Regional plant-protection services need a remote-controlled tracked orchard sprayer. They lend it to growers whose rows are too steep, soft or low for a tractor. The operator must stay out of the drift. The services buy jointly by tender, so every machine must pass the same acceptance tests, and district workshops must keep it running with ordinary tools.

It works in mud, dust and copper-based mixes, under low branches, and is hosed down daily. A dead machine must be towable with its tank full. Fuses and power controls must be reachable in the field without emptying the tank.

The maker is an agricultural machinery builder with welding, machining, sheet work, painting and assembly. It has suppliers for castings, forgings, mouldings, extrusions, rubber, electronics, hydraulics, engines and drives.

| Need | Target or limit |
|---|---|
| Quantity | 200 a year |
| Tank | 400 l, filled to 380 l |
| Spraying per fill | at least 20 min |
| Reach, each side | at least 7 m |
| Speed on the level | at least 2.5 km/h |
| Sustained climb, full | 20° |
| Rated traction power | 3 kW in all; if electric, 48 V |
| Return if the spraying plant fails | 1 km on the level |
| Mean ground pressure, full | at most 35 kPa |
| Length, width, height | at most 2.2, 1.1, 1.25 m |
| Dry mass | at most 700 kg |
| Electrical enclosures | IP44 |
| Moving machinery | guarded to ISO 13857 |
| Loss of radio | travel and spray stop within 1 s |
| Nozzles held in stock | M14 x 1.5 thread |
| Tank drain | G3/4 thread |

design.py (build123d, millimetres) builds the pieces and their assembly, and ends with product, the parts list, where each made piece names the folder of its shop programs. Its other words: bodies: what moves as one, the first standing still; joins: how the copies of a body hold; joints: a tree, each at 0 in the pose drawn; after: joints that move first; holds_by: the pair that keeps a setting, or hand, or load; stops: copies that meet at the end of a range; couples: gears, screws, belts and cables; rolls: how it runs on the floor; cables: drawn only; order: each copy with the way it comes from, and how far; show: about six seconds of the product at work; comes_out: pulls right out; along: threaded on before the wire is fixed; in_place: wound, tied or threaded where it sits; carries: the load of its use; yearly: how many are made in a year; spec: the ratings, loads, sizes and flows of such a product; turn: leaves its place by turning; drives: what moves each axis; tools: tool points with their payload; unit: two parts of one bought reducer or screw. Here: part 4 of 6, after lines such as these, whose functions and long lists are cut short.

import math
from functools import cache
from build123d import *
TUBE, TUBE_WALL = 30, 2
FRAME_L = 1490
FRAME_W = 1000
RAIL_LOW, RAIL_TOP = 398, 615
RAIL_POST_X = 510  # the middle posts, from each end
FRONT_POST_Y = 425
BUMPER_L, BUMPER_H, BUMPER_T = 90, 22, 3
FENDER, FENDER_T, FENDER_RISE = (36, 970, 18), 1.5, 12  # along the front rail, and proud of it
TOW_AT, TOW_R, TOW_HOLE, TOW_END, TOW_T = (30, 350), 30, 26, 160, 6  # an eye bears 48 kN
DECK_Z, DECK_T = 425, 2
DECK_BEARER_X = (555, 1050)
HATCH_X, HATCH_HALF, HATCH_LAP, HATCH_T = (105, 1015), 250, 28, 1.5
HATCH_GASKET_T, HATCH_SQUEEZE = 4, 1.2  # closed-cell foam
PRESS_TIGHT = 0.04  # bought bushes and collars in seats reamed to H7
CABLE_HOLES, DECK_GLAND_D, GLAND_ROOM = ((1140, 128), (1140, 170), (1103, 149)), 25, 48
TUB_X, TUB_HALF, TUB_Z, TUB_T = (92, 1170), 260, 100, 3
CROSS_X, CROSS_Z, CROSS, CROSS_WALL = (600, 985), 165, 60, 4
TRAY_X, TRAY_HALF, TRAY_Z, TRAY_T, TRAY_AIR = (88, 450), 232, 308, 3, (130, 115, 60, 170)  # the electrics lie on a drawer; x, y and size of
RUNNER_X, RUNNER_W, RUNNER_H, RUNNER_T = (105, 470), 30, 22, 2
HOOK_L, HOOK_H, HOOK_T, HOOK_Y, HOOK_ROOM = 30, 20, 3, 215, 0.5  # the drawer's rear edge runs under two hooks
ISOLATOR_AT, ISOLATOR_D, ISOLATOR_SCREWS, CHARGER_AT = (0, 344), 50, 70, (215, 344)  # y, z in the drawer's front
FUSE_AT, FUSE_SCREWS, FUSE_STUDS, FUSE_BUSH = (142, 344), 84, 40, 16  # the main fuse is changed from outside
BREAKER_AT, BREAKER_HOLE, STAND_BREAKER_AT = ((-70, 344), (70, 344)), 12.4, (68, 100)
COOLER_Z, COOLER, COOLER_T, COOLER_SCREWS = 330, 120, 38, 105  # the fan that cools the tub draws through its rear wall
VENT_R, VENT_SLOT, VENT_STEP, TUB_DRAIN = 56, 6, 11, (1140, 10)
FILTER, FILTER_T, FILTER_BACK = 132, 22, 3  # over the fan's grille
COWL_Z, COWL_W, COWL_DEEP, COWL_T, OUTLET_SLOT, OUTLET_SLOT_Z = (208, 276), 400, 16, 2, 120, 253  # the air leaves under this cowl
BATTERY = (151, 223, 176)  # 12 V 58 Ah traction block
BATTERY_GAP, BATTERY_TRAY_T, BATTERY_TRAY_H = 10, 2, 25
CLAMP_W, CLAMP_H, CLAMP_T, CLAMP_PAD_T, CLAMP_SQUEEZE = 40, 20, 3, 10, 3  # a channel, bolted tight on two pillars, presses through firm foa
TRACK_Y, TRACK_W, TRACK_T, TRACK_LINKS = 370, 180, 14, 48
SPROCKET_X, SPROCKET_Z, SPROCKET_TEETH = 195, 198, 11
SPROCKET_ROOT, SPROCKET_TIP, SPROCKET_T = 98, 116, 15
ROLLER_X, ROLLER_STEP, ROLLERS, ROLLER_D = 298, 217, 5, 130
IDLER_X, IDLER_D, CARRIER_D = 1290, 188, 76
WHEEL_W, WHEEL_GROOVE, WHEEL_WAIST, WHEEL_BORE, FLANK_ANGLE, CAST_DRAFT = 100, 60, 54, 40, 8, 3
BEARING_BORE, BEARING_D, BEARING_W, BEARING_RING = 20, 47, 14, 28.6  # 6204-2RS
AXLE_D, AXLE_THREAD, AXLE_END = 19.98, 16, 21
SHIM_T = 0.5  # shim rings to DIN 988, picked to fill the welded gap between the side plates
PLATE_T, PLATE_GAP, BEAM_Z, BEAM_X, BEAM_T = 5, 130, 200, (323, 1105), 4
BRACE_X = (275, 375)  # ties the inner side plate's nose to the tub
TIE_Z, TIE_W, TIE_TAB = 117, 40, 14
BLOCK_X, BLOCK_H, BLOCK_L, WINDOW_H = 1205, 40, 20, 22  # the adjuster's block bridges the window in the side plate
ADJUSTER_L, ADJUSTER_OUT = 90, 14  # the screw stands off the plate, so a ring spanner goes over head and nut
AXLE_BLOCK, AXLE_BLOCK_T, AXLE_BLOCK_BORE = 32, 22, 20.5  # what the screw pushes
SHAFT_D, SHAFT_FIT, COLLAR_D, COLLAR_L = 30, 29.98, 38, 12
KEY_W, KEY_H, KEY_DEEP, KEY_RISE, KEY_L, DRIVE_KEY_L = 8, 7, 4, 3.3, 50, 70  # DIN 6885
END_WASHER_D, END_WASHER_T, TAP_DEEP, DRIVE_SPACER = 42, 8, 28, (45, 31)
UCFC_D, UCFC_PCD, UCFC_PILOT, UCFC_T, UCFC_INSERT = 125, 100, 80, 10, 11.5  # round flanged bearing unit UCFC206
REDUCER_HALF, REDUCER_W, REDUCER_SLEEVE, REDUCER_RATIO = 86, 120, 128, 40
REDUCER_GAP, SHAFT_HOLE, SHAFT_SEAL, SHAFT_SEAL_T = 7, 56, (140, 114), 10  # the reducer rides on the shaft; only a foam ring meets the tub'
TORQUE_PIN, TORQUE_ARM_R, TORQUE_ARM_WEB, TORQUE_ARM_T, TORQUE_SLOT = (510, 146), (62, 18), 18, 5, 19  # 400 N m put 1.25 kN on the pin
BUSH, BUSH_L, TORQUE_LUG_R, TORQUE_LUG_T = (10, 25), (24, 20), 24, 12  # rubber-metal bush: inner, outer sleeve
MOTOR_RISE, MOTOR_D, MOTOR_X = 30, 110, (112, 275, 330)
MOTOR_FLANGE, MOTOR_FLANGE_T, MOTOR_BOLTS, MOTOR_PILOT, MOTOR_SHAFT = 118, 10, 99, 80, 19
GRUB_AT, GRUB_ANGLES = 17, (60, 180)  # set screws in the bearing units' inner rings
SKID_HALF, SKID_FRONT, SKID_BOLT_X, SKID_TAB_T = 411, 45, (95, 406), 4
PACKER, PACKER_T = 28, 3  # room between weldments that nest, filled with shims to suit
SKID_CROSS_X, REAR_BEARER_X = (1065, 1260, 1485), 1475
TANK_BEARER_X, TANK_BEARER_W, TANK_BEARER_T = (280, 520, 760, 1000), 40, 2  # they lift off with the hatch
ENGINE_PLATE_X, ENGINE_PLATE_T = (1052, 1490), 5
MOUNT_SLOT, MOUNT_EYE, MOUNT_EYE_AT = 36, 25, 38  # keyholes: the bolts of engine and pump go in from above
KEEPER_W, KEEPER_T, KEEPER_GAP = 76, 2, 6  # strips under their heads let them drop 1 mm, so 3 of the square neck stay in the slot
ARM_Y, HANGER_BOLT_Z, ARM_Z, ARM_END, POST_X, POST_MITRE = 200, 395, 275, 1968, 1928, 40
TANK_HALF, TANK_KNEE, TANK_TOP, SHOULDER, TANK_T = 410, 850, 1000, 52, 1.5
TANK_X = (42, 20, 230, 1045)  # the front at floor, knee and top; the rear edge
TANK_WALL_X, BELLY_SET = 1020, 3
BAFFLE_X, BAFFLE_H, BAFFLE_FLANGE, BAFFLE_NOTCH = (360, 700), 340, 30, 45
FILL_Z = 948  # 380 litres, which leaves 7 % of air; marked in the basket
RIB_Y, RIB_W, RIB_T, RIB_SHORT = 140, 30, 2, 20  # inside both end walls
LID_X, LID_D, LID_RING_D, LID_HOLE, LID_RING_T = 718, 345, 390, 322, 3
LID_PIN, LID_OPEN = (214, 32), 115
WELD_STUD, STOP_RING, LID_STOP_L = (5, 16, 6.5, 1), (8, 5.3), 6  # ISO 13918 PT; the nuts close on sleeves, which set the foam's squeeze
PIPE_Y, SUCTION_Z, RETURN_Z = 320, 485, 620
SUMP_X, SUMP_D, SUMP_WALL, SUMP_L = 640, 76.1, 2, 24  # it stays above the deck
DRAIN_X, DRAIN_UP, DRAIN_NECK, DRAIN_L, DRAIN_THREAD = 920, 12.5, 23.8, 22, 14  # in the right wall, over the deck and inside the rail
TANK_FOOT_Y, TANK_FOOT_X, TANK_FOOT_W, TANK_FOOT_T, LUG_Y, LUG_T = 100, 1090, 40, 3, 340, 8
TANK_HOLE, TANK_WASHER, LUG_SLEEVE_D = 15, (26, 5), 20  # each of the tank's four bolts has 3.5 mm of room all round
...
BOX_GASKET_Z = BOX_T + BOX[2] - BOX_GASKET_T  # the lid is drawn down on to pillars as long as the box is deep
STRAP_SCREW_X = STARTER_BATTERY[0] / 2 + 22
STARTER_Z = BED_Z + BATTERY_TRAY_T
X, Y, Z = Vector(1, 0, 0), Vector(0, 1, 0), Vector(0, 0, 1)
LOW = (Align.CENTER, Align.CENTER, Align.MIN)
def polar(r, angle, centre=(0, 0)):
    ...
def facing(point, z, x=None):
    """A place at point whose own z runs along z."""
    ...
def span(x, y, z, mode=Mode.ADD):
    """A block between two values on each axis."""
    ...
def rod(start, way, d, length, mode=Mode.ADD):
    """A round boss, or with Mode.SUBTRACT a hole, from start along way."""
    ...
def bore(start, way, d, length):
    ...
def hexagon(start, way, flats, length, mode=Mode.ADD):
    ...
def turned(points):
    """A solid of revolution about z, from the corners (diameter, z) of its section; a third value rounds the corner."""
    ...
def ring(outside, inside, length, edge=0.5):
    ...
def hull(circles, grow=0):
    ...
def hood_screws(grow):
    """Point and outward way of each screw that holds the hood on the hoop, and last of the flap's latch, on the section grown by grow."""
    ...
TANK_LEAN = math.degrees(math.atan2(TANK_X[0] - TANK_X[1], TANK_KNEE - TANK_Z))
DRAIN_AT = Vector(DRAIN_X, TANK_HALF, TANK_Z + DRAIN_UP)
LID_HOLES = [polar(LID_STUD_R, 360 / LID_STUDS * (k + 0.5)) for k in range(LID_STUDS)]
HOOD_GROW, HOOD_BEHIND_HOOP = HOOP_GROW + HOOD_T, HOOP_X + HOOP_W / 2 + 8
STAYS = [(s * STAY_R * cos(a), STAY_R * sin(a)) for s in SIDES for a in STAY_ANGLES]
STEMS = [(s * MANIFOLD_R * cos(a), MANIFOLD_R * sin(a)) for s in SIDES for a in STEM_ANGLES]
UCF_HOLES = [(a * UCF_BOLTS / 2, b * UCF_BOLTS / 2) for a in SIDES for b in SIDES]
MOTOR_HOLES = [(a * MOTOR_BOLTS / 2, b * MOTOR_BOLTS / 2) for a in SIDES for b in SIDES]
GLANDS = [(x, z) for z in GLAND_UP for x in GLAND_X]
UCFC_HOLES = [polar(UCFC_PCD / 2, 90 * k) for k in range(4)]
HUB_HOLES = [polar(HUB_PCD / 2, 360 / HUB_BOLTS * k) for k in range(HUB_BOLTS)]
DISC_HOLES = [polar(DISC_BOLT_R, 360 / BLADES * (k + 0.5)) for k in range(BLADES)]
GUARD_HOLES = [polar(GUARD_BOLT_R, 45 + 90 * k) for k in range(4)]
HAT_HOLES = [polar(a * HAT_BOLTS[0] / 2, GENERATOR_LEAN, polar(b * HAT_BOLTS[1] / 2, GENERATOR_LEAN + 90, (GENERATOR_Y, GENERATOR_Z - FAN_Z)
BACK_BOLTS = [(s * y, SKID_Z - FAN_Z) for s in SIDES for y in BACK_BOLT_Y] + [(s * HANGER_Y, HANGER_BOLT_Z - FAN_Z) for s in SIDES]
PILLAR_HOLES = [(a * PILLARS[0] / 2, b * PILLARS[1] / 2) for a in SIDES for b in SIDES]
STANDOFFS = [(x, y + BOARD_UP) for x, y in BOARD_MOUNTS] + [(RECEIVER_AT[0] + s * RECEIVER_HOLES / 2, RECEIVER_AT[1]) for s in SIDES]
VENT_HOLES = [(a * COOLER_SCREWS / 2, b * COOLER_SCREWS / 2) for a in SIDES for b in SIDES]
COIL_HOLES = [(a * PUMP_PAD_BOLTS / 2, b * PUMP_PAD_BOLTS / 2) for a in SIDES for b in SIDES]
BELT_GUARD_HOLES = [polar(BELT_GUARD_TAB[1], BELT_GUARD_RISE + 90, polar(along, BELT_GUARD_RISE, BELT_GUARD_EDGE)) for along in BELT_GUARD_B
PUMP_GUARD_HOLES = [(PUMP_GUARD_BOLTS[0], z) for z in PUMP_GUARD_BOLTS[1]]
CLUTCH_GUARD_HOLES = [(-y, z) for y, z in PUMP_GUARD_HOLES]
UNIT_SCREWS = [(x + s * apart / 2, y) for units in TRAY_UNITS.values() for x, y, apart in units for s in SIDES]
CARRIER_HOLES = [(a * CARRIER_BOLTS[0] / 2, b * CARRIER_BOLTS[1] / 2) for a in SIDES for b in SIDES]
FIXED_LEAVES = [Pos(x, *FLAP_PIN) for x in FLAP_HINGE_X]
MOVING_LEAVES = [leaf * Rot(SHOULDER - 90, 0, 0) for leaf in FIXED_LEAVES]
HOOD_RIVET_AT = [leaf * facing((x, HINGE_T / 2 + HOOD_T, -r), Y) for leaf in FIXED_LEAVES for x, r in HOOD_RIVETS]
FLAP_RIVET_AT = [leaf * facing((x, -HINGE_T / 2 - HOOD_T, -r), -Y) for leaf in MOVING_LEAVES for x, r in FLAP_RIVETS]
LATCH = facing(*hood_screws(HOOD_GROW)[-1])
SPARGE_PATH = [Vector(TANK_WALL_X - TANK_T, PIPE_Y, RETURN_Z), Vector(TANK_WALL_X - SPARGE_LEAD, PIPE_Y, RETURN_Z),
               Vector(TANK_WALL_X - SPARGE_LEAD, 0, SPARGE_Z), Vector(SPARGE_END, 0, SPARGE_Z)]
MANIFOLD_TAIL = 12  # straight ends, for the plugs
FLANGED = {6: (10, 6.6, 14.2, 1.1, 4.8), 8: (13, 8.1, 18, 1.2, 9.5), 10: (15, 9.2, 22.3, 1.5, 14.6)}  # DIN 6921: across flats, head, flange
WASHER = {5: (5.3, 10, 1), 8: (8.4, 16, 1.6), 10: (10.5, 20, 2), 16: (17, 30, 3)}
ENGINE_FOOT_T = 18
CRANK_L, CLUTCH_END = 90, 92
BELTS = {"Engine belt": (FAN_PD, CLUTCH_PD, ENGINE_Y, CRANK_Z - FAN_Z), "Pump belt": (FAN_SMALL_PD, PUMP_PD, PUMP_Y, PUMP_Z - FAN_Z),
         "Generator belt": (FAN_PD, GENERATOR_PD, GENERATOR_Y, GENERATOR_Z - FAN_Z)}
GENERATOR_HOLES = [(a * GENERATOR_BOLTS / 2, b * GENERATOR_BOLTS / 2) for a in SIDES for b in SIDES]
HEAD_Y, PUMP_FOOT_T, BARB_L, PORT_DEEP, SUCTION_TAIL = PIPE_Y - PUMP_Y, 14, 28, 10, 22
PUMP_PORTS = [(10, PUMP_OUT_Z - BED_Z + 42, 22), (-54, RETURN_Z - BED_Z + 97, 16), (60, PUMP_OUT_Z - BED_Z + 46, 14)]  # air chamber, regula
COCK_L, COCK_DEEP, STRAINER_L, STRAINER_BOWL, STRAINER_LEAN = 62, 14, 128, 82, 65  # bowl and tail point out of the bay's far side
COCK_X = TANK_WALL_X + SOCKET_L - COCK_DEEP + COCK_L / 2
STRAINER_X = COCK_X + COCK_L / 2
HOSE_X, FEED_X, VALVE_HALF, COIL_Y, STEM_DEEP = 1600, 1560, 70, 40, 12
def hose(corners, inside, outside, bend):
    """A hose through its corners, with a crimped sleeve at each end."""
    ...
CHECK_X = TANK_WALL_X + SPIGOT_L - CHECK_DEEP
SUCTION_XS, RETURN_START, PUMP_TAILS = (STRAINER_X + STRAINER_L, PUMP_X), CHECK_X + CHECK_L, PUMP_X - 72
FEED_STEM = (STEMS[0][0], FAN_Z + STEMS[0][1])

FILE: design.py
@cache
def make_section_hose():
    y, z = -FEED_STEM[0], FEED_STEM[1] - VALVE_Z
    return hose([(0, VALVE_HALF + 2, 0), (0, y, 0), (0, y, z - 16)], 12, 19, 60)


NOZZLE_R = MANIFOLD_R + NIPPLE_IN + NIPPLE_L - STEM_DEEP


@cache
def make_nozzle():
    """Brass swivel nozzle with its own tap; z points out of the ring, x along the fan's axis."""
    with BuildPart() as nozzle:
        hexagon((0, 0, 0), Z, 19, 15)
        add(turned([(0, 15), (15, 15), (15, 42), (20, 42), (20, 48), (14, 48), (14, 52), (21, 55), (21, 62), (16, 64), (24, 64), (24, 76), (17, 82), (0, 82)]))
        rod((-16, 0, 31), X, 15, 34)  # the tap's barrel
        rod((-28, 0, 31), X, 9, 66)
        span((36, 42), (-3, 3), (17, 45))  # its lever
        bore((0, 0, 0), Z, NIPPLE_D, STEM_DEEP)
        bore((0, 0, 0), Z, 6, 79)
        bore((0, 0, 79), Z, 1, 3)  # ceramic orifice disc
    return nozzle.part


@cache
def make_lid_ring():
    x, z = LID_PIN
    with BuildPart() as collar:
        add(turned([(310, 0), (302, 0), (302, -12), (LID_HOLE - 2, -12), (LID_HOLE - 2, 0), (LID_RING_D, 0), (LID_RING_D, LID_RING_T), (LID_D - 14, LID_RING_T), (LID_D - 22, 10), (310, 10)]))
        span((LID_D / 2 + 4, x + 20), (-20, 20), (0, 6))
        with BuildSketch(Plane.XZ):  # the hinge's post
            add(hull([((x - 14, 3), 0), ((x + 14, 3), 0), ((x, z), 8)]))
        extrude(amount=20, both=True)
        rod((x, -34, z), Y, 9, 68)
        for sx, sy in LID_HOLES:
            bore((sx, sy, 0), Z, STOP_RING[0] + 0.2, LID_RING_T)
    return collar.part


@cache
def make_lid():
    with BuildPart() as lid:
        add(turned([(LID_D - 8, 4), (LID_D + 6, 4), (LID_D + 6, 7), (LID_D, 9), (LID_D - 8, 13), (LID_D - 50, 15), (120, 24), (0, 24), (0, 20), (120, 20),
                    (LID_D - 50, 11), (LID_D - 40, 10), (LID_D - 16, 10)]))
        with BuildSketch(*[Plane.XZ.rotated((0, 0, 30 + 60 * k)) for k in range(6)]):  # grip ribs, down the dome
            Polygon((66, 22), (150, 13), (146, 19), (70, 27), align=None)
        extrude(amount=4, both=True)
        rod((50, 68, 20), Z, 40, 10)  # breather
        rod((50, 68, 30), Z, 72, 9)
        fillet(lid.edges().group_by(Axis.Z)[-1], 5)
    return lid.part


@cache
def make_lid_arm():
    x, z = LID_PIN
    with BuildPart() as arm:
        with BuildSketch(Plane.XZ):
            add(hull([((-42, 28), 4), ((60, 28), 4), ((x, z), 13)]))
            add(hull([((60, 29), 4), ((LID_D / 2 + 10, 16), 4), ((x, z), 13)]))  # it deepens down the dome
            add(hull([((LID_D / 2 + 10, 9), 2), ((x + 2, 11), 6), ((x, z), 13), ((LID_D / 2 + 10, 28), 2)]))
        extrude(amount=40, both=True)
        with BuildSketch():
            add(hull([((-18, 0), 24), ((120, -32), 2), ((x + 20, -32), 2), ((x + 20, 32), 2), ((120, 32), 2)]))
        extrude(amount=70, mode=Mode.INTERSECT)
        span((LID_D / 2 + 6, x + 30), (-20.5, 20.5), (0, z + 8.5), Mode.SUBTRACT)
        span((x - 2, x + 30), (-20.5, 20.5), (0, 70), Mode.SUBTRACT)
        bore((x, -40, z), Y, 9.4, 80)
        for s in SIDES:  # the lower pin's head, in each cheek
            bore((x - 6, s * 34, 14), Y * -s, 14, 3)
            rod((x - 6, s * 31, 14), Y * s, 9, 3)
    return arm.part


@cache
def make_basket():
    with BuildPart() as basket:
        add(turned([(0, -140), (250, -140), (300, 0), (308, 0), (308, 3), (296, 3), (246, -138), (0, -138)]))
        with BuildSketch(Plane.XY.offset(-140)):
            with PolarLocations(72, 10):
                SlotOverall(84, 16)
        extrude(amount=2, mode=Mode.SUBTRACT)
        with Locations((0, 0, FILL_Z - LID_Z)):
            add(ring(278, 270, 2, edge=0))  # the filling mark
    return basket.part


@cache
def make_guard(inner):
    """Wire rings on eight spokes. The inlet's has a disc in its middle; the throat's closes round the cone."""
    closed = inner == GUARD_FROM
    start = inner - (16 if closed else 1)
    with BuildPart() as guard:
        with BuildSketch(Plane.XZ):
            with Locations(*[(inner + k * GUARD_STEP, 5.5) for k in range(int((DUCT_R - inner) / GUARD_STEP) + 1)]):
                Circle(GUARD_WIRE / 2)
        revolve(axis=Axis.Z)
        for k in range(8):  # spokes; every second one runs on to an eye
            rod((*polar(start, 45 * k), 2.5), Vector(*polar(1, 45 * k)), 5, DUCT_R + (7 if k % 2 else 1) - start)
        if closed:
            rod((0, 0, 2), Z, 84, 2)
        for x, y in GUARD_HOLES:  # eyes
            rod((x, y, 0), Z, 24, GUARD_EYE_T)
            bore((x, y, 0), Z, CLEAR[6] + 1, GUARD_EYE_T)
    return guard.part


def hinge_leaf(length, width, knuckles, holes, pin):
    """The pin lies along x, and the leaf hangs from it; knuckles: their ends along the pin."""
    with BuildPart() as leaf:
        span((-length / 2, length / 2), (-HINGE_T / 2, HINGE_T / 2), (-width, -HINGE_D / 2 - 0.5))
        fillet(leaf.edges().filter_by(Axis.Y).group_by(Axis.Z)[0], 5)
        for start, end in knuckles:
            rod((start, 0, 0), X, HINGE_D, end - start)
            span((start, end), (-HINGE_T / 2, HINGE_T / 2), (-HINGE_D, 0))
        rod((-HINGE_L / 2, 0, 0), X, 3 if pin else 3.1, HINGE_L, Mode.ADD if pin else Mode.SUBTRACT)
        for x, r in holes:
            bore((x, -HINGE_T / 2, -r), Y, RIVET_HOLE, HINGE_T)
    return leaf.part


@cache
def make_fixed_leaf():
    return hinge_leaf(HINGE_L, HINGE_LEAF[0], [(-HINGE_L / 2, -12.1), (12.1, HINGE_L / 2)], HOOD_RIVETS, True)


@cache
def make_moving_leaf():
    return hinge_leaf(32, HINGE_LEAF[1], [(-12, 12)], FLAP_RIVETS, False)


@cache
def make_latch_collar():
    return turned([(6.2, -HOOD_T), (LATCH_HOLE + PRESS_TIGHT, -HOOD_T), (LATCH_HOLE + PRESS_TIGHT, 0), (19, 0), (19, 1), (17, 2), (6.2, 2)])


@cache
def make_latch_stud():
    """Its cross pin passes the hoop's slot, and a quarter turn draws it up behind it."""
    grip = HOOD_T + HOOP_T
    with BuildPart() as stud:
        add(turned([(0, -grip - 5), (4, -grip - 5), (6, -grip - 4), (6, 2), (16, 2), (16, 10), (14, 11), (8, 11), (7, 9), (0, 9)]))
        with Locations((0, 0, 3)):
            with PolarLocations(9, 8):
                Cylinder(2, 8, align=LOW, mode=Mode.SUBTRACT)
        rod((-7, 0, -grip - 1.5), X, 3, 14)
    return stud.part


# ---------------------------------------------------------------- Where each copy stands

def across(x, y, z):
    """For what is drawn in side view: its own z points to the left side."""
    return Pos(x, y, z) * Rot(90, 0, 0)


def athwart(x, half, z):
    """For a tube that lies across the machine, from -half."""
    return Pos(x, -half, z) * Rot(0, 0, 90)


def outward(side, x, y, z):
    return facing((x, side * y, z), Y * side)


def inward(side, x, y, z):
    return facing((x, side * y, z), Y * -side)


def on_fan(x, way=X, at=(0, 0)):
    return facing((x, at[0], FAN_Z + at[1]), way)


def up(places, z):
    return [place * Pos(0, 0, z) for place in places]


def behind(places, z):
    """The far face of what is z thick under these places, looking the other way."""
    return [place * Pos(0, 0, -z) * Rot(180, 0, 0) for place in places]


WHEELS = [(f"{side} {name}", s, x, z) for s, side in zip(SIDES, ("left", "right")) for name, x, z in
          [*[(f"roller {k + 1}", x, ROLLER_Z) for k, x in enumerate(ROLLER_XS)], ("carrier", CARRIER_X, CARRIER_Z), ("idler", IDLER_X, IDLER_Z)]]
HUBS = [outward(s, x, TRACK_Y, z) for _, s, x, z in WHEELS]
FACES = [hub * turn for hub in HUBS for turn in (Rot(0, 0, 0), Rot(180, 0, 0))]  # each wheel's outer, then its inner face
PLATE_YS = [s * (TRACK_Y + k * (PLATE_HALF - PLATE_T / 2)) for s in SIDES for k in (1, -1)]
ADJUSTER_YS = [s * (TRACK_Y + k * (PLATE_HALF + ADJUSTER_OUT)) for s in SIDES for k in (1, -1)]
IDLERS = [k for k, wheel in enumerate(WHEELS) if "idler" in wheel[0]]
SHAFTS = [outward(s, SPROCKET_X, 0, SPROCKET_Z) for s in SIDES]
RAIL_Y, RAIL_ZS = (FRAME_W - TUBE) / 2, (RAIL_LOW + TUBE / 2, RAIL_TOP - TUBE / 2)
MOTORS = [Pos(SPROCKET_X, s * REDUCER_Y, SPROCKET_Z + MOTOR_RISE) for s in SIDES]
BRAKES = [motor * Rot(90 * s, 0, 0) for motor, s in zip(MOTORS, SIDES)]  # their levers point inboard
SHAFT_SEATS = [seat for shaft in SHAFTS for seat in (shaft * Pos(0, 0, OUTER_Y), *behind([shaft], -INNER_Y))]  # each shaft's outer, then its inner bearing unit
TORQUE_PINS = [outward(s, TORQUE_PIN[0], TORQUE_Y, TORQUE_PIN[1]) for s in SIDES]
TORQUE_WASHER_T = WASHER[10][2]  # a washer bridges the arm's slot under the bush, and one under the nut

BATTERIES = [Pos(BATTERY_X + a * (BATTERY[0] + BATTERY_GAP) / 2, s * BATTERY_Y, BATTERY_Z) for s in SIDES for a in SIDES]
MAIN_SWITCH, FUSE, CHARGER = (facing((PANEL_X, *at), -X) for at in (ISOLATOR_AT, FUSE_AT, CHARGER_AT))
VENT = facing((TUB_X[1], 0, COOLER_Z), X)
ENGINE, PUMP, PUMP_HEAD = Pos(ENGINE_X, ENGINE_Y, BED_Z), Pos(PUMP_X, PUMP_Y, BED_Z), Pos(PUMP_X, PIPE_Y, BED_Z)
CRANK = facing((ENGINE_X, ENGINE_Y, CRANK_Z), X)
PUMP_AXIS = facing((PUMP_X, PUMP_Y, PUMP_Z), X)
GENERATOR = facing((GENERATOR_X, GENERATOR_Y, GENERATOR_Z), X, Vector(0, *polar(1, GENERATOR_LEAN)))
MANIFOLDS = [facing((MANIFOLD_X, 0, FAN_Z), X * s, Y * s) * Rot(0, 0, NOZZLE_MIDDLE) for s in SIDES]
FAN_BEARINGS = [on_fan(BACK_X, -X), on_fan(CONE_X)]
BOX_BACK = facing((BOX_X, BOX_Y, BOX_Z), Y, -X)
BOX_LID = facing((BOX_X, BOX_Y + BOX[2] + 2 * BOX_T, BOX_Z), -Y, X)
STOP, KEY, AERIAL = (BOX_LID * Pos(*at) * Rot(0, 180, 0) for at in (STOP_AT, KEY_AT, AERIAL_AT))
RELEASE = facing((BOX_X + RELEASE_AT[0], BOX_Y, BED_Z + RELEASE_AT[1]), Y)
LID = Pos(LID_X, 0, LID_Z)
FLAP_SEAT = Pos(BACK_X - FLAP_REST[0] / 2 - HOOP_X, 0, 0) * LATCH * Pos(0, 0, -HOOD_T - MAGNET[1])
COOLING = facing((TUB_X[1] - TUB_T - COOLER_T, 0, COOLER_Z), X)
COCK = Pos(COCK_X, PIPE_Y, SUCTION_Z) * Rot(-90, 0, 0)
DRAIN_COCK = facing(DRAIN_AT + Y * (DRAIN_L - DRAIN_THREAD + 2 + COCK_L / 2), Z, Y)
ANCHORS = [facing((ANCHOR_STUD_X, s * TANK_FOOT_Y, ANCHOR_Z), -Z) for s in SIDES]
TRAY_TOP = TRAY_Z + TRAY_T

AT = {
    "Side plate": [across(0, y + PLATE_T / 2, 0) for y in PLATE_YS],
    "Beam top": [Pos(sum(BEAM_X) / 2, s * TRACK_Y, BEAM_Z - BEAM_T) for s in SIDES],
    "Beam tie": [Pos(x + ROLLER_STEP / 2, s * TRACK_Y, TIE_Z - PLATE_T / 2) for s in SIDES for x in ROLLER_XS[:-1]],
    "Nose brace": [Pos(sum(BRACE_X) / 2, s * (TUB_HALF + INNER_Y) / 2, BEAM_Z - 2 * PLATE_T) for s in SIDES],
    "Carrier bracket": [Pos(CARRIER_X, s * TRACK_Y, BEAM_Z) for s in SIDES],
    "Carrier bolt": [Pos(CARRIER_X + x, s * TRACK_Y + y, BEAM_Z + PLATE_T) for s in SIDES for x, y in CARRIER_HOLES],
    "Adjuster block": [facing((BLOCK_X + BLOCK_L / 2, y, IDLER_Z), X) for y in ADJUSTER_YS],
    "Tub": [Pos()],
    "Tub front": [Pos()], "Cowl": [facing((TUB_X[0] - COWL_DEEP, 0, COWL_Z[0]), X, Z)],
    "Tow eye": [across(0, s * (TUB_HALF + TOW_T / 2) + TOW_T / 2, 0) for s in SIDES],
    "Tub rear": [facing((TUB_X[1] - TUB_T, 0, 0), X)],
    "Cross tube": [athwart(x, INNER_Y, CROSS_Z) for x in CROSS_X],
    "Torque lug": [across(0, s * (TORQUE_Y + TORQUE_WASHER_T + BUSH_L[0] / 2) + TORQUE_LUG_T / 2, 0) for s in SIDES],
    "Battery pillar": [Pos(x, s * BATTERY_Y, CROSS_Z + CROSS / 2) for x in CROSS_X for s in SIDES],
    "Tray runner": [Pos(sum(RUNNER_X) / 2, 0, TRAY_Z) * Rot(0, 0, turn) for turn in (180, 0)],
    "Tray hook": [across(TRAY_X[1], s * HOOK_Y + HOOK_T / 2, TRAY_Z) for s in SIDES],
    "Battery tray": up(BATTERIES, -BATTERY_TRAY_T),
    "Deck bearer": [athwart(x, FRAME_W / 2 - TUBE, BAR_Z - TUBE / 2) for x in DECK_BEARER_X],
    "Rear bearer": [athwart(REAR_BEARER_X, FRAME_W / 2 - TUBE, BAR_Z - TUBE / 2)],
    "Deck": [Pos(0, 0, BAR_Z)],
    "Side rail": [Pos(TUBE / 2, s * RAIL_Y, z) * Rot(turn, 0, 0) for s in SIDES for z, turn in zip(RAIL_ZS, (-90, 90))],
    "Corner post": [facing((x, s * RAIL_Y, RAIL_ZS[0]), way, Z) for s in SIDES for x, way in ((TUBE / 2, -Y), (FRAME_L - TUBE / 2, Y))],
    "Rail post": [facing((x, s * RAIL_Y, RAIL_LOW + TUBE), Y, Z) for s in SIDES for x in (RAIL_POST_X, FRAME_L - RAIL_POST_X)]
    + [facing((TUBE / 2, s * FRONT_POST_Y, RAIL_LOW + TUBE), Y, Z) for s in SIDES],
    "Front rail": [athwart(TUBE / 2, FRAME_W / 2 - TUBE, z) for z in RAIL_ZS],
    "Bumper": [Pos(BUMPER_L / 2, s * (FRAME_W - BUMPER_W) / 2, RAIL_LOW - BUMPER_H) for s in SIDES],
    "Fender": [facing((-FENDER[2], 0, RAIL_TOP + FENDER_RISE - FENDER[0] / 2), X, Z)],
    "Skid bracket": [across(0, s * (TAB_Y - SKID_TAB_T / 2) + SKID_TAB_T / 2, DECK_Z) for s in SIDES],
    "Skid tab": [across(SKID_BOLT_X[1], s * (TAB_Y - SKID_TAB_T / 2) + SKID_TAB_T / 2, DECK_Z) for s in SIDES],
    "Hatch": [Pos(0, 0, HATCH_Z)], "Hatch gasket": [Pos(0, 0, HATCH_Z - HATCH_GASKET_T)],
    "Hatch screw": [Pos(x, y, HATCH_Z + HATCH_T) for x, y in HATCH_SCREWS],
    "Tank bearer": [Pos(x, 0, DECK_Z) for x in TANK_BEARER_X],
    "Deck gland": [Pos(x, y, DECK_Z) for x, y in CABLE_HOLES],
    "Tub drain": [Pos(TUB_DRAIN[0], 0, TUB_Z)],

    "Track": [across(0, s * TRACK_Y, 0) for s in SIDES],
    **{piece: [hub for hub, wheel in zip(HUBS, WHEELS) if word in wheel[0]] for piece, word in (("Road roller", "roller"), ("Carrier roller", "carrier"), ("Idler", "idler"))},
    "Axle": [hub for k, hub in enumerate(HUBS) if k not in IDLERS], "Idler axle": [HUBS[k] for k in IDLERS],
    "Axle block": up([face for k, face in enumerate(FACES) if k // 2 in IDLERS], PLATE_HALF),
    "Bearing sleeve": up(HUBS, BEARING_W - WHEEL_W / 2),
    "Wheel bearing outer": up(FACES, WHEEL_W / 2 - BEARING_W),
    "Wheel bearing inner": up(FACES, WHEEL_W / 2 - BEARING_W),
    "Wheel spacer": up(FACES, WHEEL_W / 2),
    "Wheel shim": up(FACES, PLATE_GAP / 2 - SHIM_T),
    "Axle washer": [face * Pos(0, 0, PLATE_HALF + AXLE_BLOCK_T * (k // 2 in IDLERS)) for k, face in enumerate(FACES)],
    "Adjuster screw": [facing((ADJUSTER_TIP - ADJUSTER_L, y, IDLER_Z), -X) for y in ADJUSTER_YS],
    "Adjuster nut": [facing((BLOCK_X, y, IDLER_Z), -X) for y in ADJUSTER_YS],

    "Reducer case": [motor * Pos(0, 0, -MOTOR_RISE) for motor in MOTORS],
    "Reducer output": [motor * Pos(0, 0, -MOTOR_RISE) for motor in MOTORS],
    "Reducer input": MOTORS, "Motor stator": MOTORS, "Motor rotor": MOTORS, "Motor brake": BRAKES, "Brake lever": BRAKES,
    "Motor screw": [motor * facing((MOTOR_X[0] + MOTOR_FLANGE_T, *at), X) for motor in MOTORS for at in MOTOR_HOLES],
    "Reducer spacer": up(SHAFTS, REDUCER_Y + REDUCER_SLEEVE / 2), "Shaft seal": up(SHAFTS, TUB_HALF - TUB_T - SHAFT_SEAL_T),
    "Torque arm": [across(SPROCKET_X, s * (TORQUE_Y - TORQUE_ARM_T / 2) + TORQUE_ARM_T / 2, SPROCKET_Z) for s in SIDES],
    "Reducer screw": behind([shaft * Pos(x, y, TORQUE_Y) for shaft in SHAFTS for x, y in UCFC_HOLES], TORQUE_ARM_T),
    "Torque bush": up(TORQUE_PINS, TORQUE_WASHER_T + BUSH_L[0] / 2), "Torque bolt": up(TORQUE_PINS, TORQUE_WASHER_T + BUSH_L[0]),
    "Torque washer": [place for pin in TORQUE_PINS for z in (-TORQUE_WASHER_T, TORQUE_ARM_T) for place in behind([pin], z)],
    "Torque nut": behind(TORQUE_PINS, TORQUE_ARM_T + TORQUE_WASHER_T),
    "Sprocket": [across(SPROCKET_X, s * TRACK_Y, SPROCKET_Z) for s in SIDES],
    "Sprocket hub": up(SHAFTS, HUB_Y),
    "Sprocket bolt": [shaft * Pos(x, y, TRACK_Y - SPROCKET_T / 2) * Rot(180, 0, 0) for shaft in SHAFTS for x, y in HUB_HOLES],
    "Drive shaft": up(SHAFTS, SHAFT_Y),
    "Drive spacer": up(SHAFTS, HUB_Y - DRIVE_SPACER_L),
    "Drive key": [shaft * Pos(SHAFT_D / 2 - KEY_DEEP, 0, SHAFT_Y + at) for shaft in SHAFTS for at in SHAFT_KEYS],
    "Drive bearing housing": [seat * Rot(0, 0, turn) for seat, turn in zip(SHAFT_SEATS, (90, 180, 180, 90))],  # grease nipples up and forward
    "Drive bearing outer": up(SHAFT_SEATS, UCFC_INSERT),
    "Drive bearing inner": up(SHAFT_SEATS, UCFC_INSERT),
    "Drive bearing bolt": [seat * Pos(x, y, UCFC_T) for seat in SHAFT_SEATS[::2] for x, y in UCFC_HOLES],
    "Inner bearing bolt": behind([seat * Pos(x, y) for seat in SHAFT_SEATS[1::2] for x, y in UCFC_HOLES], PLATE_T),
    "End washer": behind(SHAFTS, 1 - SHAFT_Y) + [CRANK * Pos(0, 0, CLUTCH_END), on_fan(PULLEY_X[0], -X), on_fan(IMPELLER_X + DISC_T), PUMP_AXIS * Pos(0, 0, PUMP_HUB[1])],

    "Battery": BATTERIES,
    "Battery clamp": [Pos(BATTERY_X, s * BATTERY_Y, CLAMP_Z) for s in SIDES],
    "Battery pad": [Pos(BATTERY_X, s * BATTERY_Y, CLAMP_Z - CLAMP_PAD_T) for s in SIDES],
    "Battery bolt": [Pos(x, s * BATTERY_Y, CLAMP_Z + CLAMP_T) for s in SIDES for x in CROSS_X],
    "Electrics tray": [Pos(0, 0, TRAY_Z)], "Drawer front": [facing((PANEL_X, 0, 0), X)], "Drawer gasket": [facing((TRAY_X[0], 0, 0), X)],
    "Drawer screw": [facing((PANEL_X, *at), -X) for at in PANEL_SCREWS], "Drawer spacer": [facing((TRAY_X[0], *at), X) for at in PANEL_SCREWS],
    **{name: [Pos(x, y, TRAY_TOP) for x, y, _ in units] for name, units in TRAY_UNITS.items()},
    "Unit screw": [Pos(x, y, TRAY_TOP + 3) for x, y in UNIT_SCREWS],
    "Isolator": [MAIN_SWITCH], "Isolator key": [MAIN_SWITCH],
    "Isolator screw": [MAIN_SWITCH * Pos(s * ISOLATOR_SCREWS / 2, 0, 3) for s in SIDES],
    "Main fuse": [FUSE], "Fuse screw": [FUSE * Pos(s * FUSE_SCREWS / 2, 0, 3) for s in SIDES],
    "Charging socket": [CHARGER],
    "Main breaker": [facing((TRAY_X[0], *at), -X) for at in BREAKER_AT],
    "Small breaker": [facing((BOX_X + STAND_BREAKER_AT[0], BOX_Y - STAND_T, BED_Z + STAND_BREAKER_AT[1]), Y)],
    "Cooler frame": [COOLING], "Cooler rotor": [COOLING],
    "Vent filter": [VENT], "Cooler screw": [VENT * Pos(*at, FILTER_BACK) for at in VENT_HOLES],
    "Release body": [RELEASE], "Release handle": [RELEASE],
    "Panel nut": behind([CHARGER], TUB_T) + behind([STOP, KEY], BOX_T) + behind([RELEASE], STAND_T),

    "Skid side": [Pos(SKID_FRONT, s * SKID_Y, SKID_Z) for s in SIDES],
    "Skid front": [athwart(SKID_FRONT + TUBE / 2, SKID_HALF - TUBE, SKID_Z)],
    "Skid cross": [athwart(x, SKID_HALF - TUBE, SKID_Z) for x in SKID_CROSS_X],
    "Skid rear": [athwart(BACK_X - TUBE / 2, SKID_HALF - TUBE, SKID_Z)],
    "Hanger": [facing((BACK_X - TUBE / 2, s * HANGER_Y, ARM_Z - TUBE / 2), Y, Z) for s in SIDES],
    "Engine plate": [Pos(0, 0, SKID_TOP)],
    "Bolt keeper": [Pos(sum(KEEPER_X) / 2, y + side * MOUNT_EYE / 2, SKID_TOP - KEEPER_GAP - KEEPER_T) for y, side in sorted({mount[1:] for mount in MOUNTS})],
    "Tank pad": [Pos(x, 0, SKID_TOP) * Rot(0, 0, 90) for x in (SKID_FRONT + TUBE / 2, *TANK_BEARER_X)] + [Pos(560, s * SKID_Y, SKID_TOP) for s in SIDES],
    "Skid bolt": [outward(s, x, TAB_Y, SKID_Z) for x in SKID_BOLT_X for s in SIDES],
    "Packer": [across(x, s * (y + PACKER_T / 2) + PACKER_T / 2, z) for s in SIDES
               for x, y, z in (*[(x, SKID_HALF, SKID_Z) for x in SKID_BOLT_X], (BACK_X - TUBE / 2, HANGER_Y + TUBE / 2, ARM_Z))]
    + [Pos(TANK_FOOT_X, s * TANK_FOOT_Y, BED_Z) for s in SIDES],
    "Skid rear bolt": [Pos(REAR_BEARER_X, s * SKID_Y, BED_Z) for s in SIDES],

    **{f"Engine {part}": [ENGINE] for part in ("block", "shroud", "recoil", "tank", "silencer", "heat guard", "air cleaner", "starter")},
    "Throttle servo": [ENGINE], "Crankshaft": [CRANK], "Clutch": [CRANK],
    "Pulley key": [CRANK * Pos(CRANK_D / 2 - KEY_DEEP, 0, CRANK_L / 2 + 5), on_fan(FAN_SHAFT_X[0]) * Pos(FAN_END_D / 2 - KEY_DEEP, 0, FAN_KEYS[0][0])],
    "Mount bolt": behind([ENGINE * Pos(*at) for at in ENGINE_FEET] + [PUMP * Pos(*at) for at in PUMP_FEET], ENGINE_PLATE_T),
    "Mount washer": [ENGINE * Pos(*at, ENGINE_FOOT_T) for at in ENGINE_FEET] + [PUMP * Pos(*at, PUMP_FOOT_T) for at in PUMP_FEET],
    "Pump case": [PUMP], "Pump head": [PUMP_HEAD],
    **{name: [PUMP_HEAD * Pos(x, 0, z)] for name, (x, z, _) in zip(("Air chamber", "Regulator knob", "Pressure gauge"), PUMP_PORTS)},
    "Pump crank": [PUMP_AXIS], "Pump pulley": [PUMP_AXIS], "Pump shield": [PUMP], "Pump coil": up([PUMP_AXIS], PUMP_FACE + SHIELD_T),
    "Coil bolt": [PUMP_AXIS * Pos(*at, PUMP_FACE + SHIELD_T + COIL_PLATE_T) for at in COIL_HOLES],
    "Pump key": [PUMP_AXIS * Pos(PUMP_SHAFT / 2 - KEY_DEEP, 0, sum(PUMP_HUB) / 2)],
    "Starter battery": [Pos(STARTER_BATTERY_X, 0, STARTER_Z)], "Starter tray": [Pos(STARTER_BATTERY_X, 0, BED_Z)], "Battery strap": [Pos(STARTER_BATTERY_X, 0, BED_Z)],
    "Strap bolt": [Pos(STARTER_BATTERY_X + s * STRAP_SCREW_X, 0, BED_Z + STRAP_T) for s in SIDES],
    **{name: [facing((x, 0, FAN_Z), X, Vector(0, *BELTS[name][2:]).normalized()) for x in xs]
       for name, xs in (("Engine belt", ENGINE_BELT_X), ("Pump belt", PUMP_BELT_X), ("Generator belt", [GENERATOR_BELT_X]))},

    "Back plate": [on_fan(BACK_X)],
    "Outlet stay": [on_fan(GAP_X, X, at) for at in STAYS],
    "Closure": [Pos(GAP_X, 0, CLOSURE_Z)],
    "Back plate bolt": [on_fan(GAP_X, X, at) for at in BACK_BOLTS],
    "Bearing pillar": [on_fan(GAP_X, X, at) for at in UCF_HOLES],
    "Deflector cone": [on_fan(CONE_X - CONE_T, -X)],
    "Fan rib": [on_fan(GAP_X) * Rot(0, 0, 90 + FAN_RIB_STEP * (k - FAN_RIBS // 2)) * across(0, FAN_RIB_T / 2, 0) for k in range(FAN_RIBS)],
    "Fan bearing housing": FAN_BEARINGS, "Fan bearing outer": up(FAN_BEARINGS, 18.5), "Fan bearing inner": up(FAN_BEARINGS, 18.5),
    "Fan bearing bolt": [unit * Pos(*at, UCF_T) for unit in FAN_BEARINGS for at in UCF_HOLES],
    "Fan shaft": [on_fan(FAN_SHAFT_X[0])], "Fan pulley": [on_fan(PULLEY_X[0])],
    "Impeller key": [on_fan(IMPELLER_X) * Pos(FAN_END_D / 2 - KEY_DEEP, 0, 0)],
    "Hub disc": [on_fan(IMPELLER_X), on_fan(IMPELLER_X, -X)],
    "Blade": [on_fan(IMPELLER_X) * Rot(0, 0, 360 / BLADES * k) * Rot(BLADE_PITCH, 0, 0) for k in range(BLADES)],
    "Hub bolt": [on_fan(IMPELLER_X + DISC_T, X, at) for at in DISC_HOLES],
    "Outlet plate": [on_fan(OUTLET_X)], "Duct": [on_fan(OUTLET_X + OUTLET_T)], "Duct flange": [on_fan(DUCT_END)],
    "Duct post": [facing((POST_X, s * ARM_Y, ARM_Z + TUBE / 2), X * -s, Z) for s in SIDES],
    "Duct arm": [Pos(BACK_X - TUBE, s * ARM_Y, ARM_Z) for s in SIDES],
    "Arm bolt": [outward(s, BACK_X - TUBE / 2, ARM_Y + TUBE / 2, ARM_Z) for s in SIDES],
    "Outlet bolt": [on_fan(OUTLET_X + OUTLET_T, X, at) for at in STAYS],
    "Fan guard": [on_fan(DUCT_END + FLANGE_T)], "Throat guard": [on_fan(OUTLET_X, -X)],
    "Guard bolt": [on_fan(x, way, at) * Pos(0, 0, GUARD_EYE_T) for x, way in ((DUCT_END + FLANGE_T, X), (OUTLET_X, -X)) for at in GUARD_HOLES],
    "Generator bracket": [GENERATOR], "Generator case": [GENERATOR], "Generator rotor": [GENERATOR],
    "Generator bolt": [GENERATOR * Pos(*at, HAT_T) for at in GENERATOR_HOLES],
    "Generator pulley": up([GENERATOR], GENERATOR_PULLEY_X[0] - GENERATOR_X),
    "Generator key": [GENERATOR * Pos(GENERATOR_SHAFT / 2 - 3.5, 0, sum(GENERATOR_PULLEY_X) / 2 - GENERATOR_X)],
    "Generator washer": up([GENERATOR], GENERATOR_PULLEY_X[1] - GENERATOR_X),
    "Generator end bolt": up([GENERATOR], GENERATOR_PULLEY_X[1] - GENERATOR_X + GENERATOR_WASHER_T),
    "Bracket washer": [on_fan(BACK_X - HAT_T, -X, at) for at in HAT_HOLES],
    "Bracket nut": [on_fan(GAP_X, X, at) for at in HAT_HOLES],

    "Left manifold": MANIFOLDS[:1], "Right manifold": MANIFOLDS[1:],
    "Manifold plug": [pipe * Rot(0, 0, e * MANIFOLD_HALF) * facing((MANIFOLD_R, e * MANIFOLD_TAIL, 0), Y * e) for pipe in MANIFOLDS for e in SIDES],
    "Nozzle nipple": [pipe * Rot(0, 0, a) * facing((MANIFOLD_R + NIPPLE_IN, 0, 0), X) for pipe in MANIFOLDS for a in NOZZLE_ANGLES],
    "Nozzle": [pipe * Rot(0, 0, a) * facing((NOZZLE_R, 0, 0), X, Z * s) for pipe, s in zip(MANIFOLDS, SIDES) for a in NOZZLE_ANGLES],
    "Manifold stem": [on_fan(MANIFOLD_X - NIPPLE_IN, -X, at) for at in STEMS],
    "Stem nut": [on_fan(BACK_X, -X, at) for at in STEMS],
    "Feed elbow": [facing((BACK_X - STEM_OUT + STEM_DEEP, y, FAN_Z + z), -X, -Z) for y, z in STEMS[::2]],
    "Flush cap": [on_fan(BACK_X - STEM_OUT + STEM_DEEP, -X, at) for at in STEMS[1::2]],

    "Valve block": [Pos(BACK_X, 0, VALVE_Z)],
    "Valve bolt": [facing((BACK_X - 4, s * VALVE_SCREWS[0], VALVE_Z + VALVE_SCREWS[1]), -X) for s in SIDES],
    "Section hose": [Pos(HOSE_X, 0, VALVE_Z) * Rot(0, 0, turn) for turn in (180, 0)],
    "Pressure hose": [Pos()],
    "Suction hose": [Pos()], "Return hose": [Pos()], "Check valve": [facing((CHECK_X, PIPE_Y, RETURN_Z), X)],
    "Suction clip": [facing((x, PIPE_Y + SUCTION_TAIL + 8, SUCTION_Z), Y, Z) for x in SUCTION_XS],
    "Return clip": [facing((x, PIPE_Y, RETURN_Z), X) for x in (RETURN_START + 8, PUMP_TAILS - 20)],
    "Cock body": [COCK], "Cock handle": [COCK], "Strainer": [Pos(STRAINER_X, PIPE_Y, SUCTION_Z) * Rot(-STRAINER_LEAN, 0, 0)],

    "Tank shell": [Pos()], "Right tank shell": [Pos()], "Tank belly": [Pos()],
    "Tank wall": [facing((TANK_WALL_X - TANK_T, 0, 0), X)],
    "Baffle": [facing((x, 0, FLOOR_Z), X) for x in BAFFLE_X],
    "Front rib": [across(TANK_X[0] + BELLY_SET, s * RIB_Y + RIB_T / 2, TANK_Z) * Rot(0, 0, TANK_LEAN) * Pos(TANK_T, (TANK_KNEE - TANK_Z) / 2, 0) for s in SIDES],
    "Rear rib": [across(TANK_WALL_X - TANK_T, s * RIB_Y + RIB_T / 2, (TANK_Z + TANK_TOP) / 2) * Rot(0, 0, 180) for s in SIDES],
    "Tank socket": [facing((TANK_WALL_X, PIPE_Y, SUCTION_Z), X)],
    "Sump": [Pos(SUMP_X, PIPE_Y, SUMP_Z)], "Sump floor": [Pos(SUMP_X, PIPE_Y, SUMP_Z - TANK_T)], "Drain nipple": [facing(DRAIN_AT, Y)],
    "Drain body": [DRAIN_COCK], "Drain handle": [DRAIN_COCK * Rot(0, 0, 90)],
    "Dip tube": [Pos()], "Sparge pipe": [Pos()], "Sparge plug": [facing(SPARGE_PATH[-1], -X)],
    "Return spigot": [facing((TANK_WALL_X, PIPE_Y, RETURN_Z), X)],
    "Tank lug": [facing((SKID_FRONT + TUBE, s * LUG_Y, TANK_Z), X) for s in SIDES],
    "Tank foot": [Pos(TANK_WALL_X, s * TANK_FOOT_Y, BED_Z + PACKER_T) for s in SIDES],
    "Tank washer": [facing((SKID_FRONT, s * LUG_Y, SKID_Z), -X) for s in SIDES] + [Pos(TANK_FOOT_X, s * TANK_FOOT_Y, BED_Z + PACKER_T + TANK_FOOT_T) for s in SIDES]
    + up(ANCHORS, ANCHOR_T),
    "Hoop anchor": [Pos(0, s * TANK_FOOT_Y, 0) for s in SIDES], "Anchor pad": [Pos(0, s * TANK_FOOT_Y, ANCHOR_Z) for s in SIDES],
    "Anchor stud": ANCHORS, "Anchor nut": up(ANCHORS, ANCHOR_T + TANK_WASHER[1]),
    "Filler seat": [Pos(LID_X, 0, TANK_TOP)], "Lid gasket": [Pos(LID_X, 0, LID_SEAT_Z)], "Filler ring": [LID], "Filler lid": [LID], "Lid arm": [LID], "Filler basket": [LID],
    "Filler stud": [Pos(LID_X + x, y, LID_SEAT_Z) for x, y in LID_HOLES], "Filler washer": [LID * Pos(*at, LID_RING_T) for at in LID_HOLES],

    "Belt guard": [Pos()], "Pump guard": [Pos()], "Clutch guard": [Pos()], "Belt floor": [Pos(0, 0, SKID_TOP)],
    "Belt guard bolt": [facing((BACK_X - t, *at), -X) for t, holes in ((BELT_GUARD_T, BELT_GUARD_HOLES), (PUMP_GUARD_T, PUMP_GUARD_HOLES + CLUTCH_GUARD_HOLES)) for at in holes],
    "Hoop": [Pos()], "Hood": [Pos()], "Flap": [Pos()],
    "Hinge fixed leaf": FIXED_LEAVES, "Hinge moving leaf": MOVING_LEAVES, "Hinge rivet": HOOD_RIVET_AT + FLAP_RIVET_AT,
    "Latch collar": [LATCH], "Latch stud": [LATCH], "Flap magnet": [FLAP_SEAT], "Flap rest": up([FLAP_SEAT], -FLAP_REST[2]),
    "Hoop bolt": [Pos(HOOP_BOLT[0], s * HOOP_BOLT[1], BED_Z + HOOP_T) for s in SIDES],
    "Hood bolt": [facing(point, way) for point, way in hood_screws(HOOD_GROW)[:-1]],
    "Hood rear bolt": [facing((BACK_X - HOOD_T, s * HOOD_REAR_BOLT[0], HOOD_REAR_BOLT[1]), -X) for s in SIDES],
    "Cheek": [across(0, s * (SKID_HALF + CHEEK_T / 2) + CHEEK_T / 2, 0) for s in SIDES],
    "Cheek bolt": [outward(s, HOOP_X, SKID_HALF + CHEEK_T, z) for s in SIDES for z in CHEEK_BOLT_Z],

    "Box stand": [Pos(BOX_X, BOX_Y, BED_Z)], "Stand foot": [Pos(BOX_X, BOX_Y, BED_Z)],
    "Stand bolt": [Pos(BOX_X + x, BOX_Y + y, BED_Z + STAND_FOOT_T) for x, y in STAND_BOLTS],
    "Control box": [BOX_BACK], "Box gasket": up([BOX_BACK], BOX_GASKET_Z), "Box lid": [BOX_LID],
    "Lid pillar": [BOX_BACK * Pos(*at, BOX_T) for at in PILLAR_HOLES],
    "Lid seal": behind([BOX_LID * Pos(*at) for at in PILLAR_HOLES], 0),
    "Standoff": [BOX_BACK * Pos(*at) for at in STANDOFFS],
    "Board screw": [BOX_BACK * Pos(*at, STANDOFF_L + BOARD_T) for at in STANDOFFS],
    "Control board": [BOX_BACK * Pos(0, BOARD_UP, STANDOFF_L)], "Receiver": [BOX_BACK * Pos(*RECEIVER_AT, STANDOFF_L)],
    "Gland": [BOX_BACK * facing((x, -BOX[1] / 2, z), -Y) for x, z in GLANDS],
    "Stop body": [STOP], "Stop head": [STOP], "Stop contacts": [STOP], "Key switch body": [KEY], "Key switch lock": [KEY], "Key switch contacts": [KEY],
    "Aerial": [AERIAL],
}
AT |= {
    "Drive bearing nut": behind(AT["Drive bearing bolt"], UCFC_T + PLATE_T),
    "Inner bearing nut": behind(AT["Inner bearing bolt"], UCFC_T + PLATE_T),
    "Lug bolt": up(AT["Tank washer"][:2], TANK_WASHER[1]), "Lug sleeve": up(AT["Tank washer"][:2], -TUBE), "Foot bolt": up(AT["Tank washer"][2:4], TANK_WASHER[1]),
    "Filler spacer": up(AT["Filler stud"], WELD_STUD[3]), "Filler nut": up(AT["Filler washer"], WASHER[5][2]),
    "Set screw": [inner * facing((*polar(SHAFT_FIT / 2 + 6, a), GRUB_AT), Vector(*polar(1, a)), Z) for inner in AT["Drive bearing inner"] + AT["Fan bearing inner"] for a in GRUB_ANGLES],
    "End bolt": up(AT["End washer"], END_WASHER_T),
    "Axle nut": up(AT["Axle washer"], WASHER[16][2]),
    "Skid washer": behind(AT["Skid rear bolt"], BED_Z - BAR_Z + TUBE),
    "Skid nut": behind(AT["Skid bolt"], TAB_Y - SKID_HALF + TUBE) + behind(AT["Skid rear bolt"], BED_Z - BAR_Z + TUBE + WASHER[8][2]),
    "Small crush sleeve": up(AT["Skid bolt"], SKID_HALF - TAB_Y - TUBE) + up(AT["Skid rear bolt"], DECK_Z - BED_Z),
    "Large crush sleeve": up(AT["Back plate bolt"], -BACK_T - TUBE) + up(AT["Arm bolt"], -2 * TUBE - PACKER_T) + up(AT["Arm bolt"], -TUBE)
    + up(AT["Skid rear bolt"], BAR_Z - TUBE - BED_Z),
    "Mount nut": up(AT["Mount washer"], WASHER[10][2]),
    "Back plate nut": behind(AT["Back plate bolt"], BACK_T + TUBE),
    "Hub nut": behind(AT["Hub bolt"], 2 * DISC_T),
    "Arm nut": behind(AT["Arm bolt"], 2 * TUBE + PACKER_T),
    "Bracket bolt": up(AT["Bracket washer"], WASHER[8][2]),
    "Gland nut": behind(AT["Gland"], BOX_T),
    "Deck gland nut": behind(AT["Deck gland"], DECK_T),
    "Lid bolt": up(AT["Lid seal"], SEAL_T),
    "Cooler nut": behind(AT["Cooler screw"], FILTER_BACK + TUB_T + 5),
    "Neck nut": behind([AERIAL], BOX_T) + up(AT["Main breaker"], TUB_T) + up(AT["Small breaker"], STAND_T),
}
# No thread is tapped in thin sheet: these pieces carry nuts, each behind its screw
NUTS = {
    "Small clinch nut": {"Deck-1": behind(AT["Hatch screw"], HATCH_Z + HATCH_T - BAR_Z), "Tub front-1": behind(AT["Drawer screw"], TUB_X[0] + TUB_T - PANEL_X),
                         "Drawer front-1": behind(AT["Isolator screw"] + AT["Fuse screw"], 3 + TUB_T), "Electrics tray-1": behind(AT["Unit screw"], 3 + TRAY_T)},
    "Large clinch nut": {
        **{f"Beam top-{k + 1}": behind(AT["Carrier bolt"][4 * k:4 * k + 4], PLATE_T + BEAM_T) for k in range(2)},
        "Engine plate-1": [place for name, t in (("Strap", STRAP_T), ("Hoop", HOOP_T), ("Stand", STAND_FOOT_T)) for place in behind(AT[f"{name} bolt"], t + ENGINE_PLATE_T)],
        "Back plate-1": [facing((GAP_X, bolt.position.Y, bolt.position.Z), X) for bolt in AT["Hood rear bolt"] + AT["Valve bolt"] + AT["Belt guard bolt"]],
        "Duct flange-1": behind(AT["Guard bolt"][:4], GUARD_EYE_T + FLANGE_T), "Outlet plate-1": behind(AT["Guard bolt"][4:], GUARD_EYE_T + OUTLET_T),
        "Hoop-1": behind(AT["Hood bolt"], HOOD_T + HOOP_T), "Box stand-1": behind(AT["Lid pillar"], BOX_T + STAND_T)},
    "Weld nut": {"Engine plate-1": behind(AT["Packer"][6:], ENGINE_PLATE_T), "Hoop-1": behind(AT["Cheek bolt"], CHEEK_T + HOOP_T)},
}
AT |= {piece: [place for places in hosts.values() for place in places] for piece, hosts in NUTS.items()}


# ---------------------------------------------------------------- Words for the product's tables

STEEL, SHEET, STAINLESS, C45, ALUMINIUM = "mild steel S235", "steel DC01", "stainless steel 304", "steel C45", "aluminium 6061-T6"
S355 = "structural steel S355"
GREY, ZINC, BRIGHT, RUBBER = "#4c535f paint", "zinc steel", "stainless steel", "black rubber"
MOTOR = "brushless motor 48 V 1.5 kW 3200 rpm, shaft 19, IP54, with Hall sensors, a winding temperature sensor and a 12 N m spring brake with hand release"
REDUCER = "hypoid reducer 40:1, 420 N m, hollow input 19, hollow output 30, oil bath"
PETROL = "petrol engine 420 cc, 8.1 kW at 3600 rpm, shaft 25 mm, electric start, automatic choke, throttle servo"
ALTERNATOR = "permanent-magnet generator 56 V 1.5 kW at 3600 rpm, three-phase, 70 V off load, both after rectifying"
PLUNGER_PUMP = "three-plunger spray pump 38 l/min 35 bar at 800 rpm, shaft 24, with regulator, air chamber and gauge"
VALVES = "twin solenoid section valve 12 V 2 x 12 W, 40 bar, shut at rest, with a 3 bar pressure switch"
UCFC, UCF = "round flanged bearing unit UCFC206, shaft 30, bolt circle 100", "square flanged bearing UCF206, 30 mm bore"
BALL_VALVE, FILLER = "ball valve G3/4, female, with union nut and flat seal, lever, DN 20, 30 bar", "hinged tank lid 355 with ring, anti-spill breather and basket"
DRAIN_VALVE = "ball valve G3/4, union nut and flat seal to 25 mm spout, butterfly handle, DN 20, 30 bar"
ISOLATOR, KEY_SWITCH = "battery isolator switch 60 V 200 A", "panel key switch 22 mm, 2 positions, maintained"
STOP_BUTTON = "emergency stop button 22 mm, 40 mm head, twist release"
COOLER_FAN = "axial fan 120 x 120 x 38, 12 V 0.55 A, 185 m3/h, IP55"
RELEASE_PULL = "twist-lock pull handle 22 mm, 16 mm stroke, with two Bowden cables and a cut-out switch"
FLAP_HINGE, FLAP_LATCH = "stainless steel flap hinge 50, leaves 32 and 50 x 1.5, pin 3", "captive sprung quarter-turn fastener, knurled head 16, press-in collar 15, grip 5.5"
COARSE = {6: 1, 8: 1.25, 10: 1.5, 12: 1.75}
HANDS = ("left", "right")


def made(folder, material, finish):
    return {"folder": folder, "material": material, "finish": finish}


def standard(name):
    return {"bought": name, "finish": ZINC}


def bought(name, material, finish, grams, **more):
    return {"bought": name, "material": material, "finish": finish, "grams": grams, **more}


def tapped(d, start, way, length, pitch=None):
    return {"male": False, "d": d, "pitch": pitch or COARSE[d], "from": list(start), "to": list(Vector(start) + way * length)}


def screwed(d, start, way, length, pitch):
    return tapped(d, start, way, length, pitch) | {"male": True}


def serrated(d, length, material="steel, class 8.8", finish=ZINC):
    """A flange bolt whose teeth keep it from shaking loose."""
    run_out = 2 * COARSE[d]
    return bought(f"serrated hex flange bolt M{d} x {length}, DIN 6921", material, finish, round(FLANGED[d][4] + 0.0062 * d * d * length),
                  threads=[screwed(d, (0, 0, -run_out), -Z, length - run_out, COARSE[d])])


def axle_threads(grip):
    return {"threads": [screwed(AXLE_THREAD, (0, 0, s * (grip + AXLE_END)), Z * -s, AXLE_END - 2, 2) for s in SIDES]}


def every(*pieces):
    return [f"{piece}-{k + 1}" for piece in pieces for k in range(len(AT[piece]))]


def nth(k, *pieces, of=2):
    """The copies of these pieces that belong to number k of so many like sets (left and right, if two)."""
    return [copy for piece in pieces for copy in every(piece)[k * len(AT[piece]) // of:(k + 1) * len(AT[piece]) // of]]


def place_of(copy):
    piece, _, number = copy.rpartition("-")
    return AT[piece][int(number) - 1]


def point(copy, *own):
    """A point of a copy, in the product."""
    return (place_of(copy) * Pos(*own)).position


def axis_of(copy):
    return point(copy, 0, 0, 1) - point(copy, 0, 0, 0)


def joined(how, first, second):
    return [[a, b, how] for a in first for b in second]


def paired(how, first, second):
    """Each of first with the copy of second that its share of the list belongs to."""
    return [[a, second[k * len(second) // len(first)], how] for k, a in enumerate(first)]


def put(copies, way, travel):
    return [{"put": copies, "from": list(way), "travel": travel}]


def lead(copies, *moves):
    return [{"put": copies, "path": [list(move) for move in moves]}]


def fit(copies, travel, *then):
    """Copies that go in along their own axis; then: the moves that bring them there."""
    ways = {}
    for copy in copies:
        ways.setdefault(tuple(round(v, 5) for v in axis_of(copy)), []).append(copy)
    return [step for way, some in ways.items() for step in (lead(some, Vector(way) * travel, *then) if then else put(some, Vector(way) * math.copysign(1, travel), abs(travel)))]


def first(*copies):
    return [{"put": list(copies)}]


def group(name, *steps):
    return [{"group": name, "steps": [step for some in steps for step in some]}]


def hinge(name, on, at, axis, **more):
    return {"name": name, "type": "hinge", "on": on, "moves": name, "at": list(at), "axis": list(axis), **more}


WHEEL_COPIES = [copy for k in range(2) for copy in nth(k, "Road roller", "Carrier roller", "Idler")]
AXLE_COPIES = [copy for k in range(2) for copy in nth(k, "Axle", "Idler axle")]
ENGINE_PARTS = [*[f"Engine {part}" for part in ("block", "shroud", "recoil", "tank", "silencer", "heat guard", "air cleaner", "starter")], "Throttle servo"]
PUMP_PARTS = ["Pump case", "Pump head", "Air chamber", "Regulator knob", "Pressure gauge"]


HOSTS = {copy: host for piece, hosts in NUTS.items() for copy, host in zip(every(piece), [host for host, places in hosts.items() for _ in places])}


def nuts_of(*hosts):
    return [nut for nut, host in HOSTS.items() if host in hosts]


def with_nuts(host, way, travel, *then):
    """A piece gets its nuts on the bench, and is put."""
    return group(f"{host} with nuts", first(host), fit(nuts_of(host), 40, *then)) + put([f"@{host} with nuts"], way, travel)


def of_wheel(k, *pieces):
    return nth(k, *pieces, of=len(WHEELS))


def beam_steps(k, s):
    outer, inner = nth(k, "Side plate")
    return group(f"{HANDS[k]} beam", first(inner), put(nth(k, "Beam tie"), Y * s, 20), with_nuts(f"Beam top-{k + 1}", Z, 80), put([outer], Y * s, 20),
                 put(nth(k, "Adjuster block")[:1], Y * s, 40), put(nth(k, "Adjuster block")[1:], Y * -s, 40))


def rail_steps(k):
    low, high = nth(k, "Side rail")
    return group(f"{HANDS[k]} rail", first(low), put(nth(k, "Corner post") + every("Rail post")[2 * k:2 * k + 2], Z, 60), put([high], Z, 60))


def wheel_steps(k):
    name, s = WHEELS[k][:2]
    outer, inner = zip(of_wheel(k, "Wheel bearing outer"), of_wheel(k, "Wheel bearing inner"))
    way = X * 260 if "idler" in name else Z * -200 if "roller" in name else None
    moves = [way] if way else [Z * 70, Y * s * 240]
    washers, nuts = of_wheel(k, "Axle washer"), of_wheel(k, "Axle nut")
    away, blocks = Z * -300, nth(s > 0, "Axle block") * (k in IDLERS)
    return (group(name, first(WHEEL_COPIES[k]), put(list(inner), Y * -s, 30), put(of_wheel(k, "Bearing sleeve"), Y * s, 110), put(list(outer), Y * s, 30),
                  fit(of_wheel(k, "Wheel spacer"), 20), fit(of_wheel(k, "Wheel shim"), 10))
            + lead([f"@{name}"], *moves) + put([AXLE_COPIES[k]], Y * s, 260) + fit(blocks[:1], 100) + fit(blocks[1:], AXLE_BLOCK_T + 22, away)
            + fit(washers[:1], 100) + fit(nuts[:1], 100) + fit(washers[1:], 22, away) + fit(nuts[1:], 19, away))
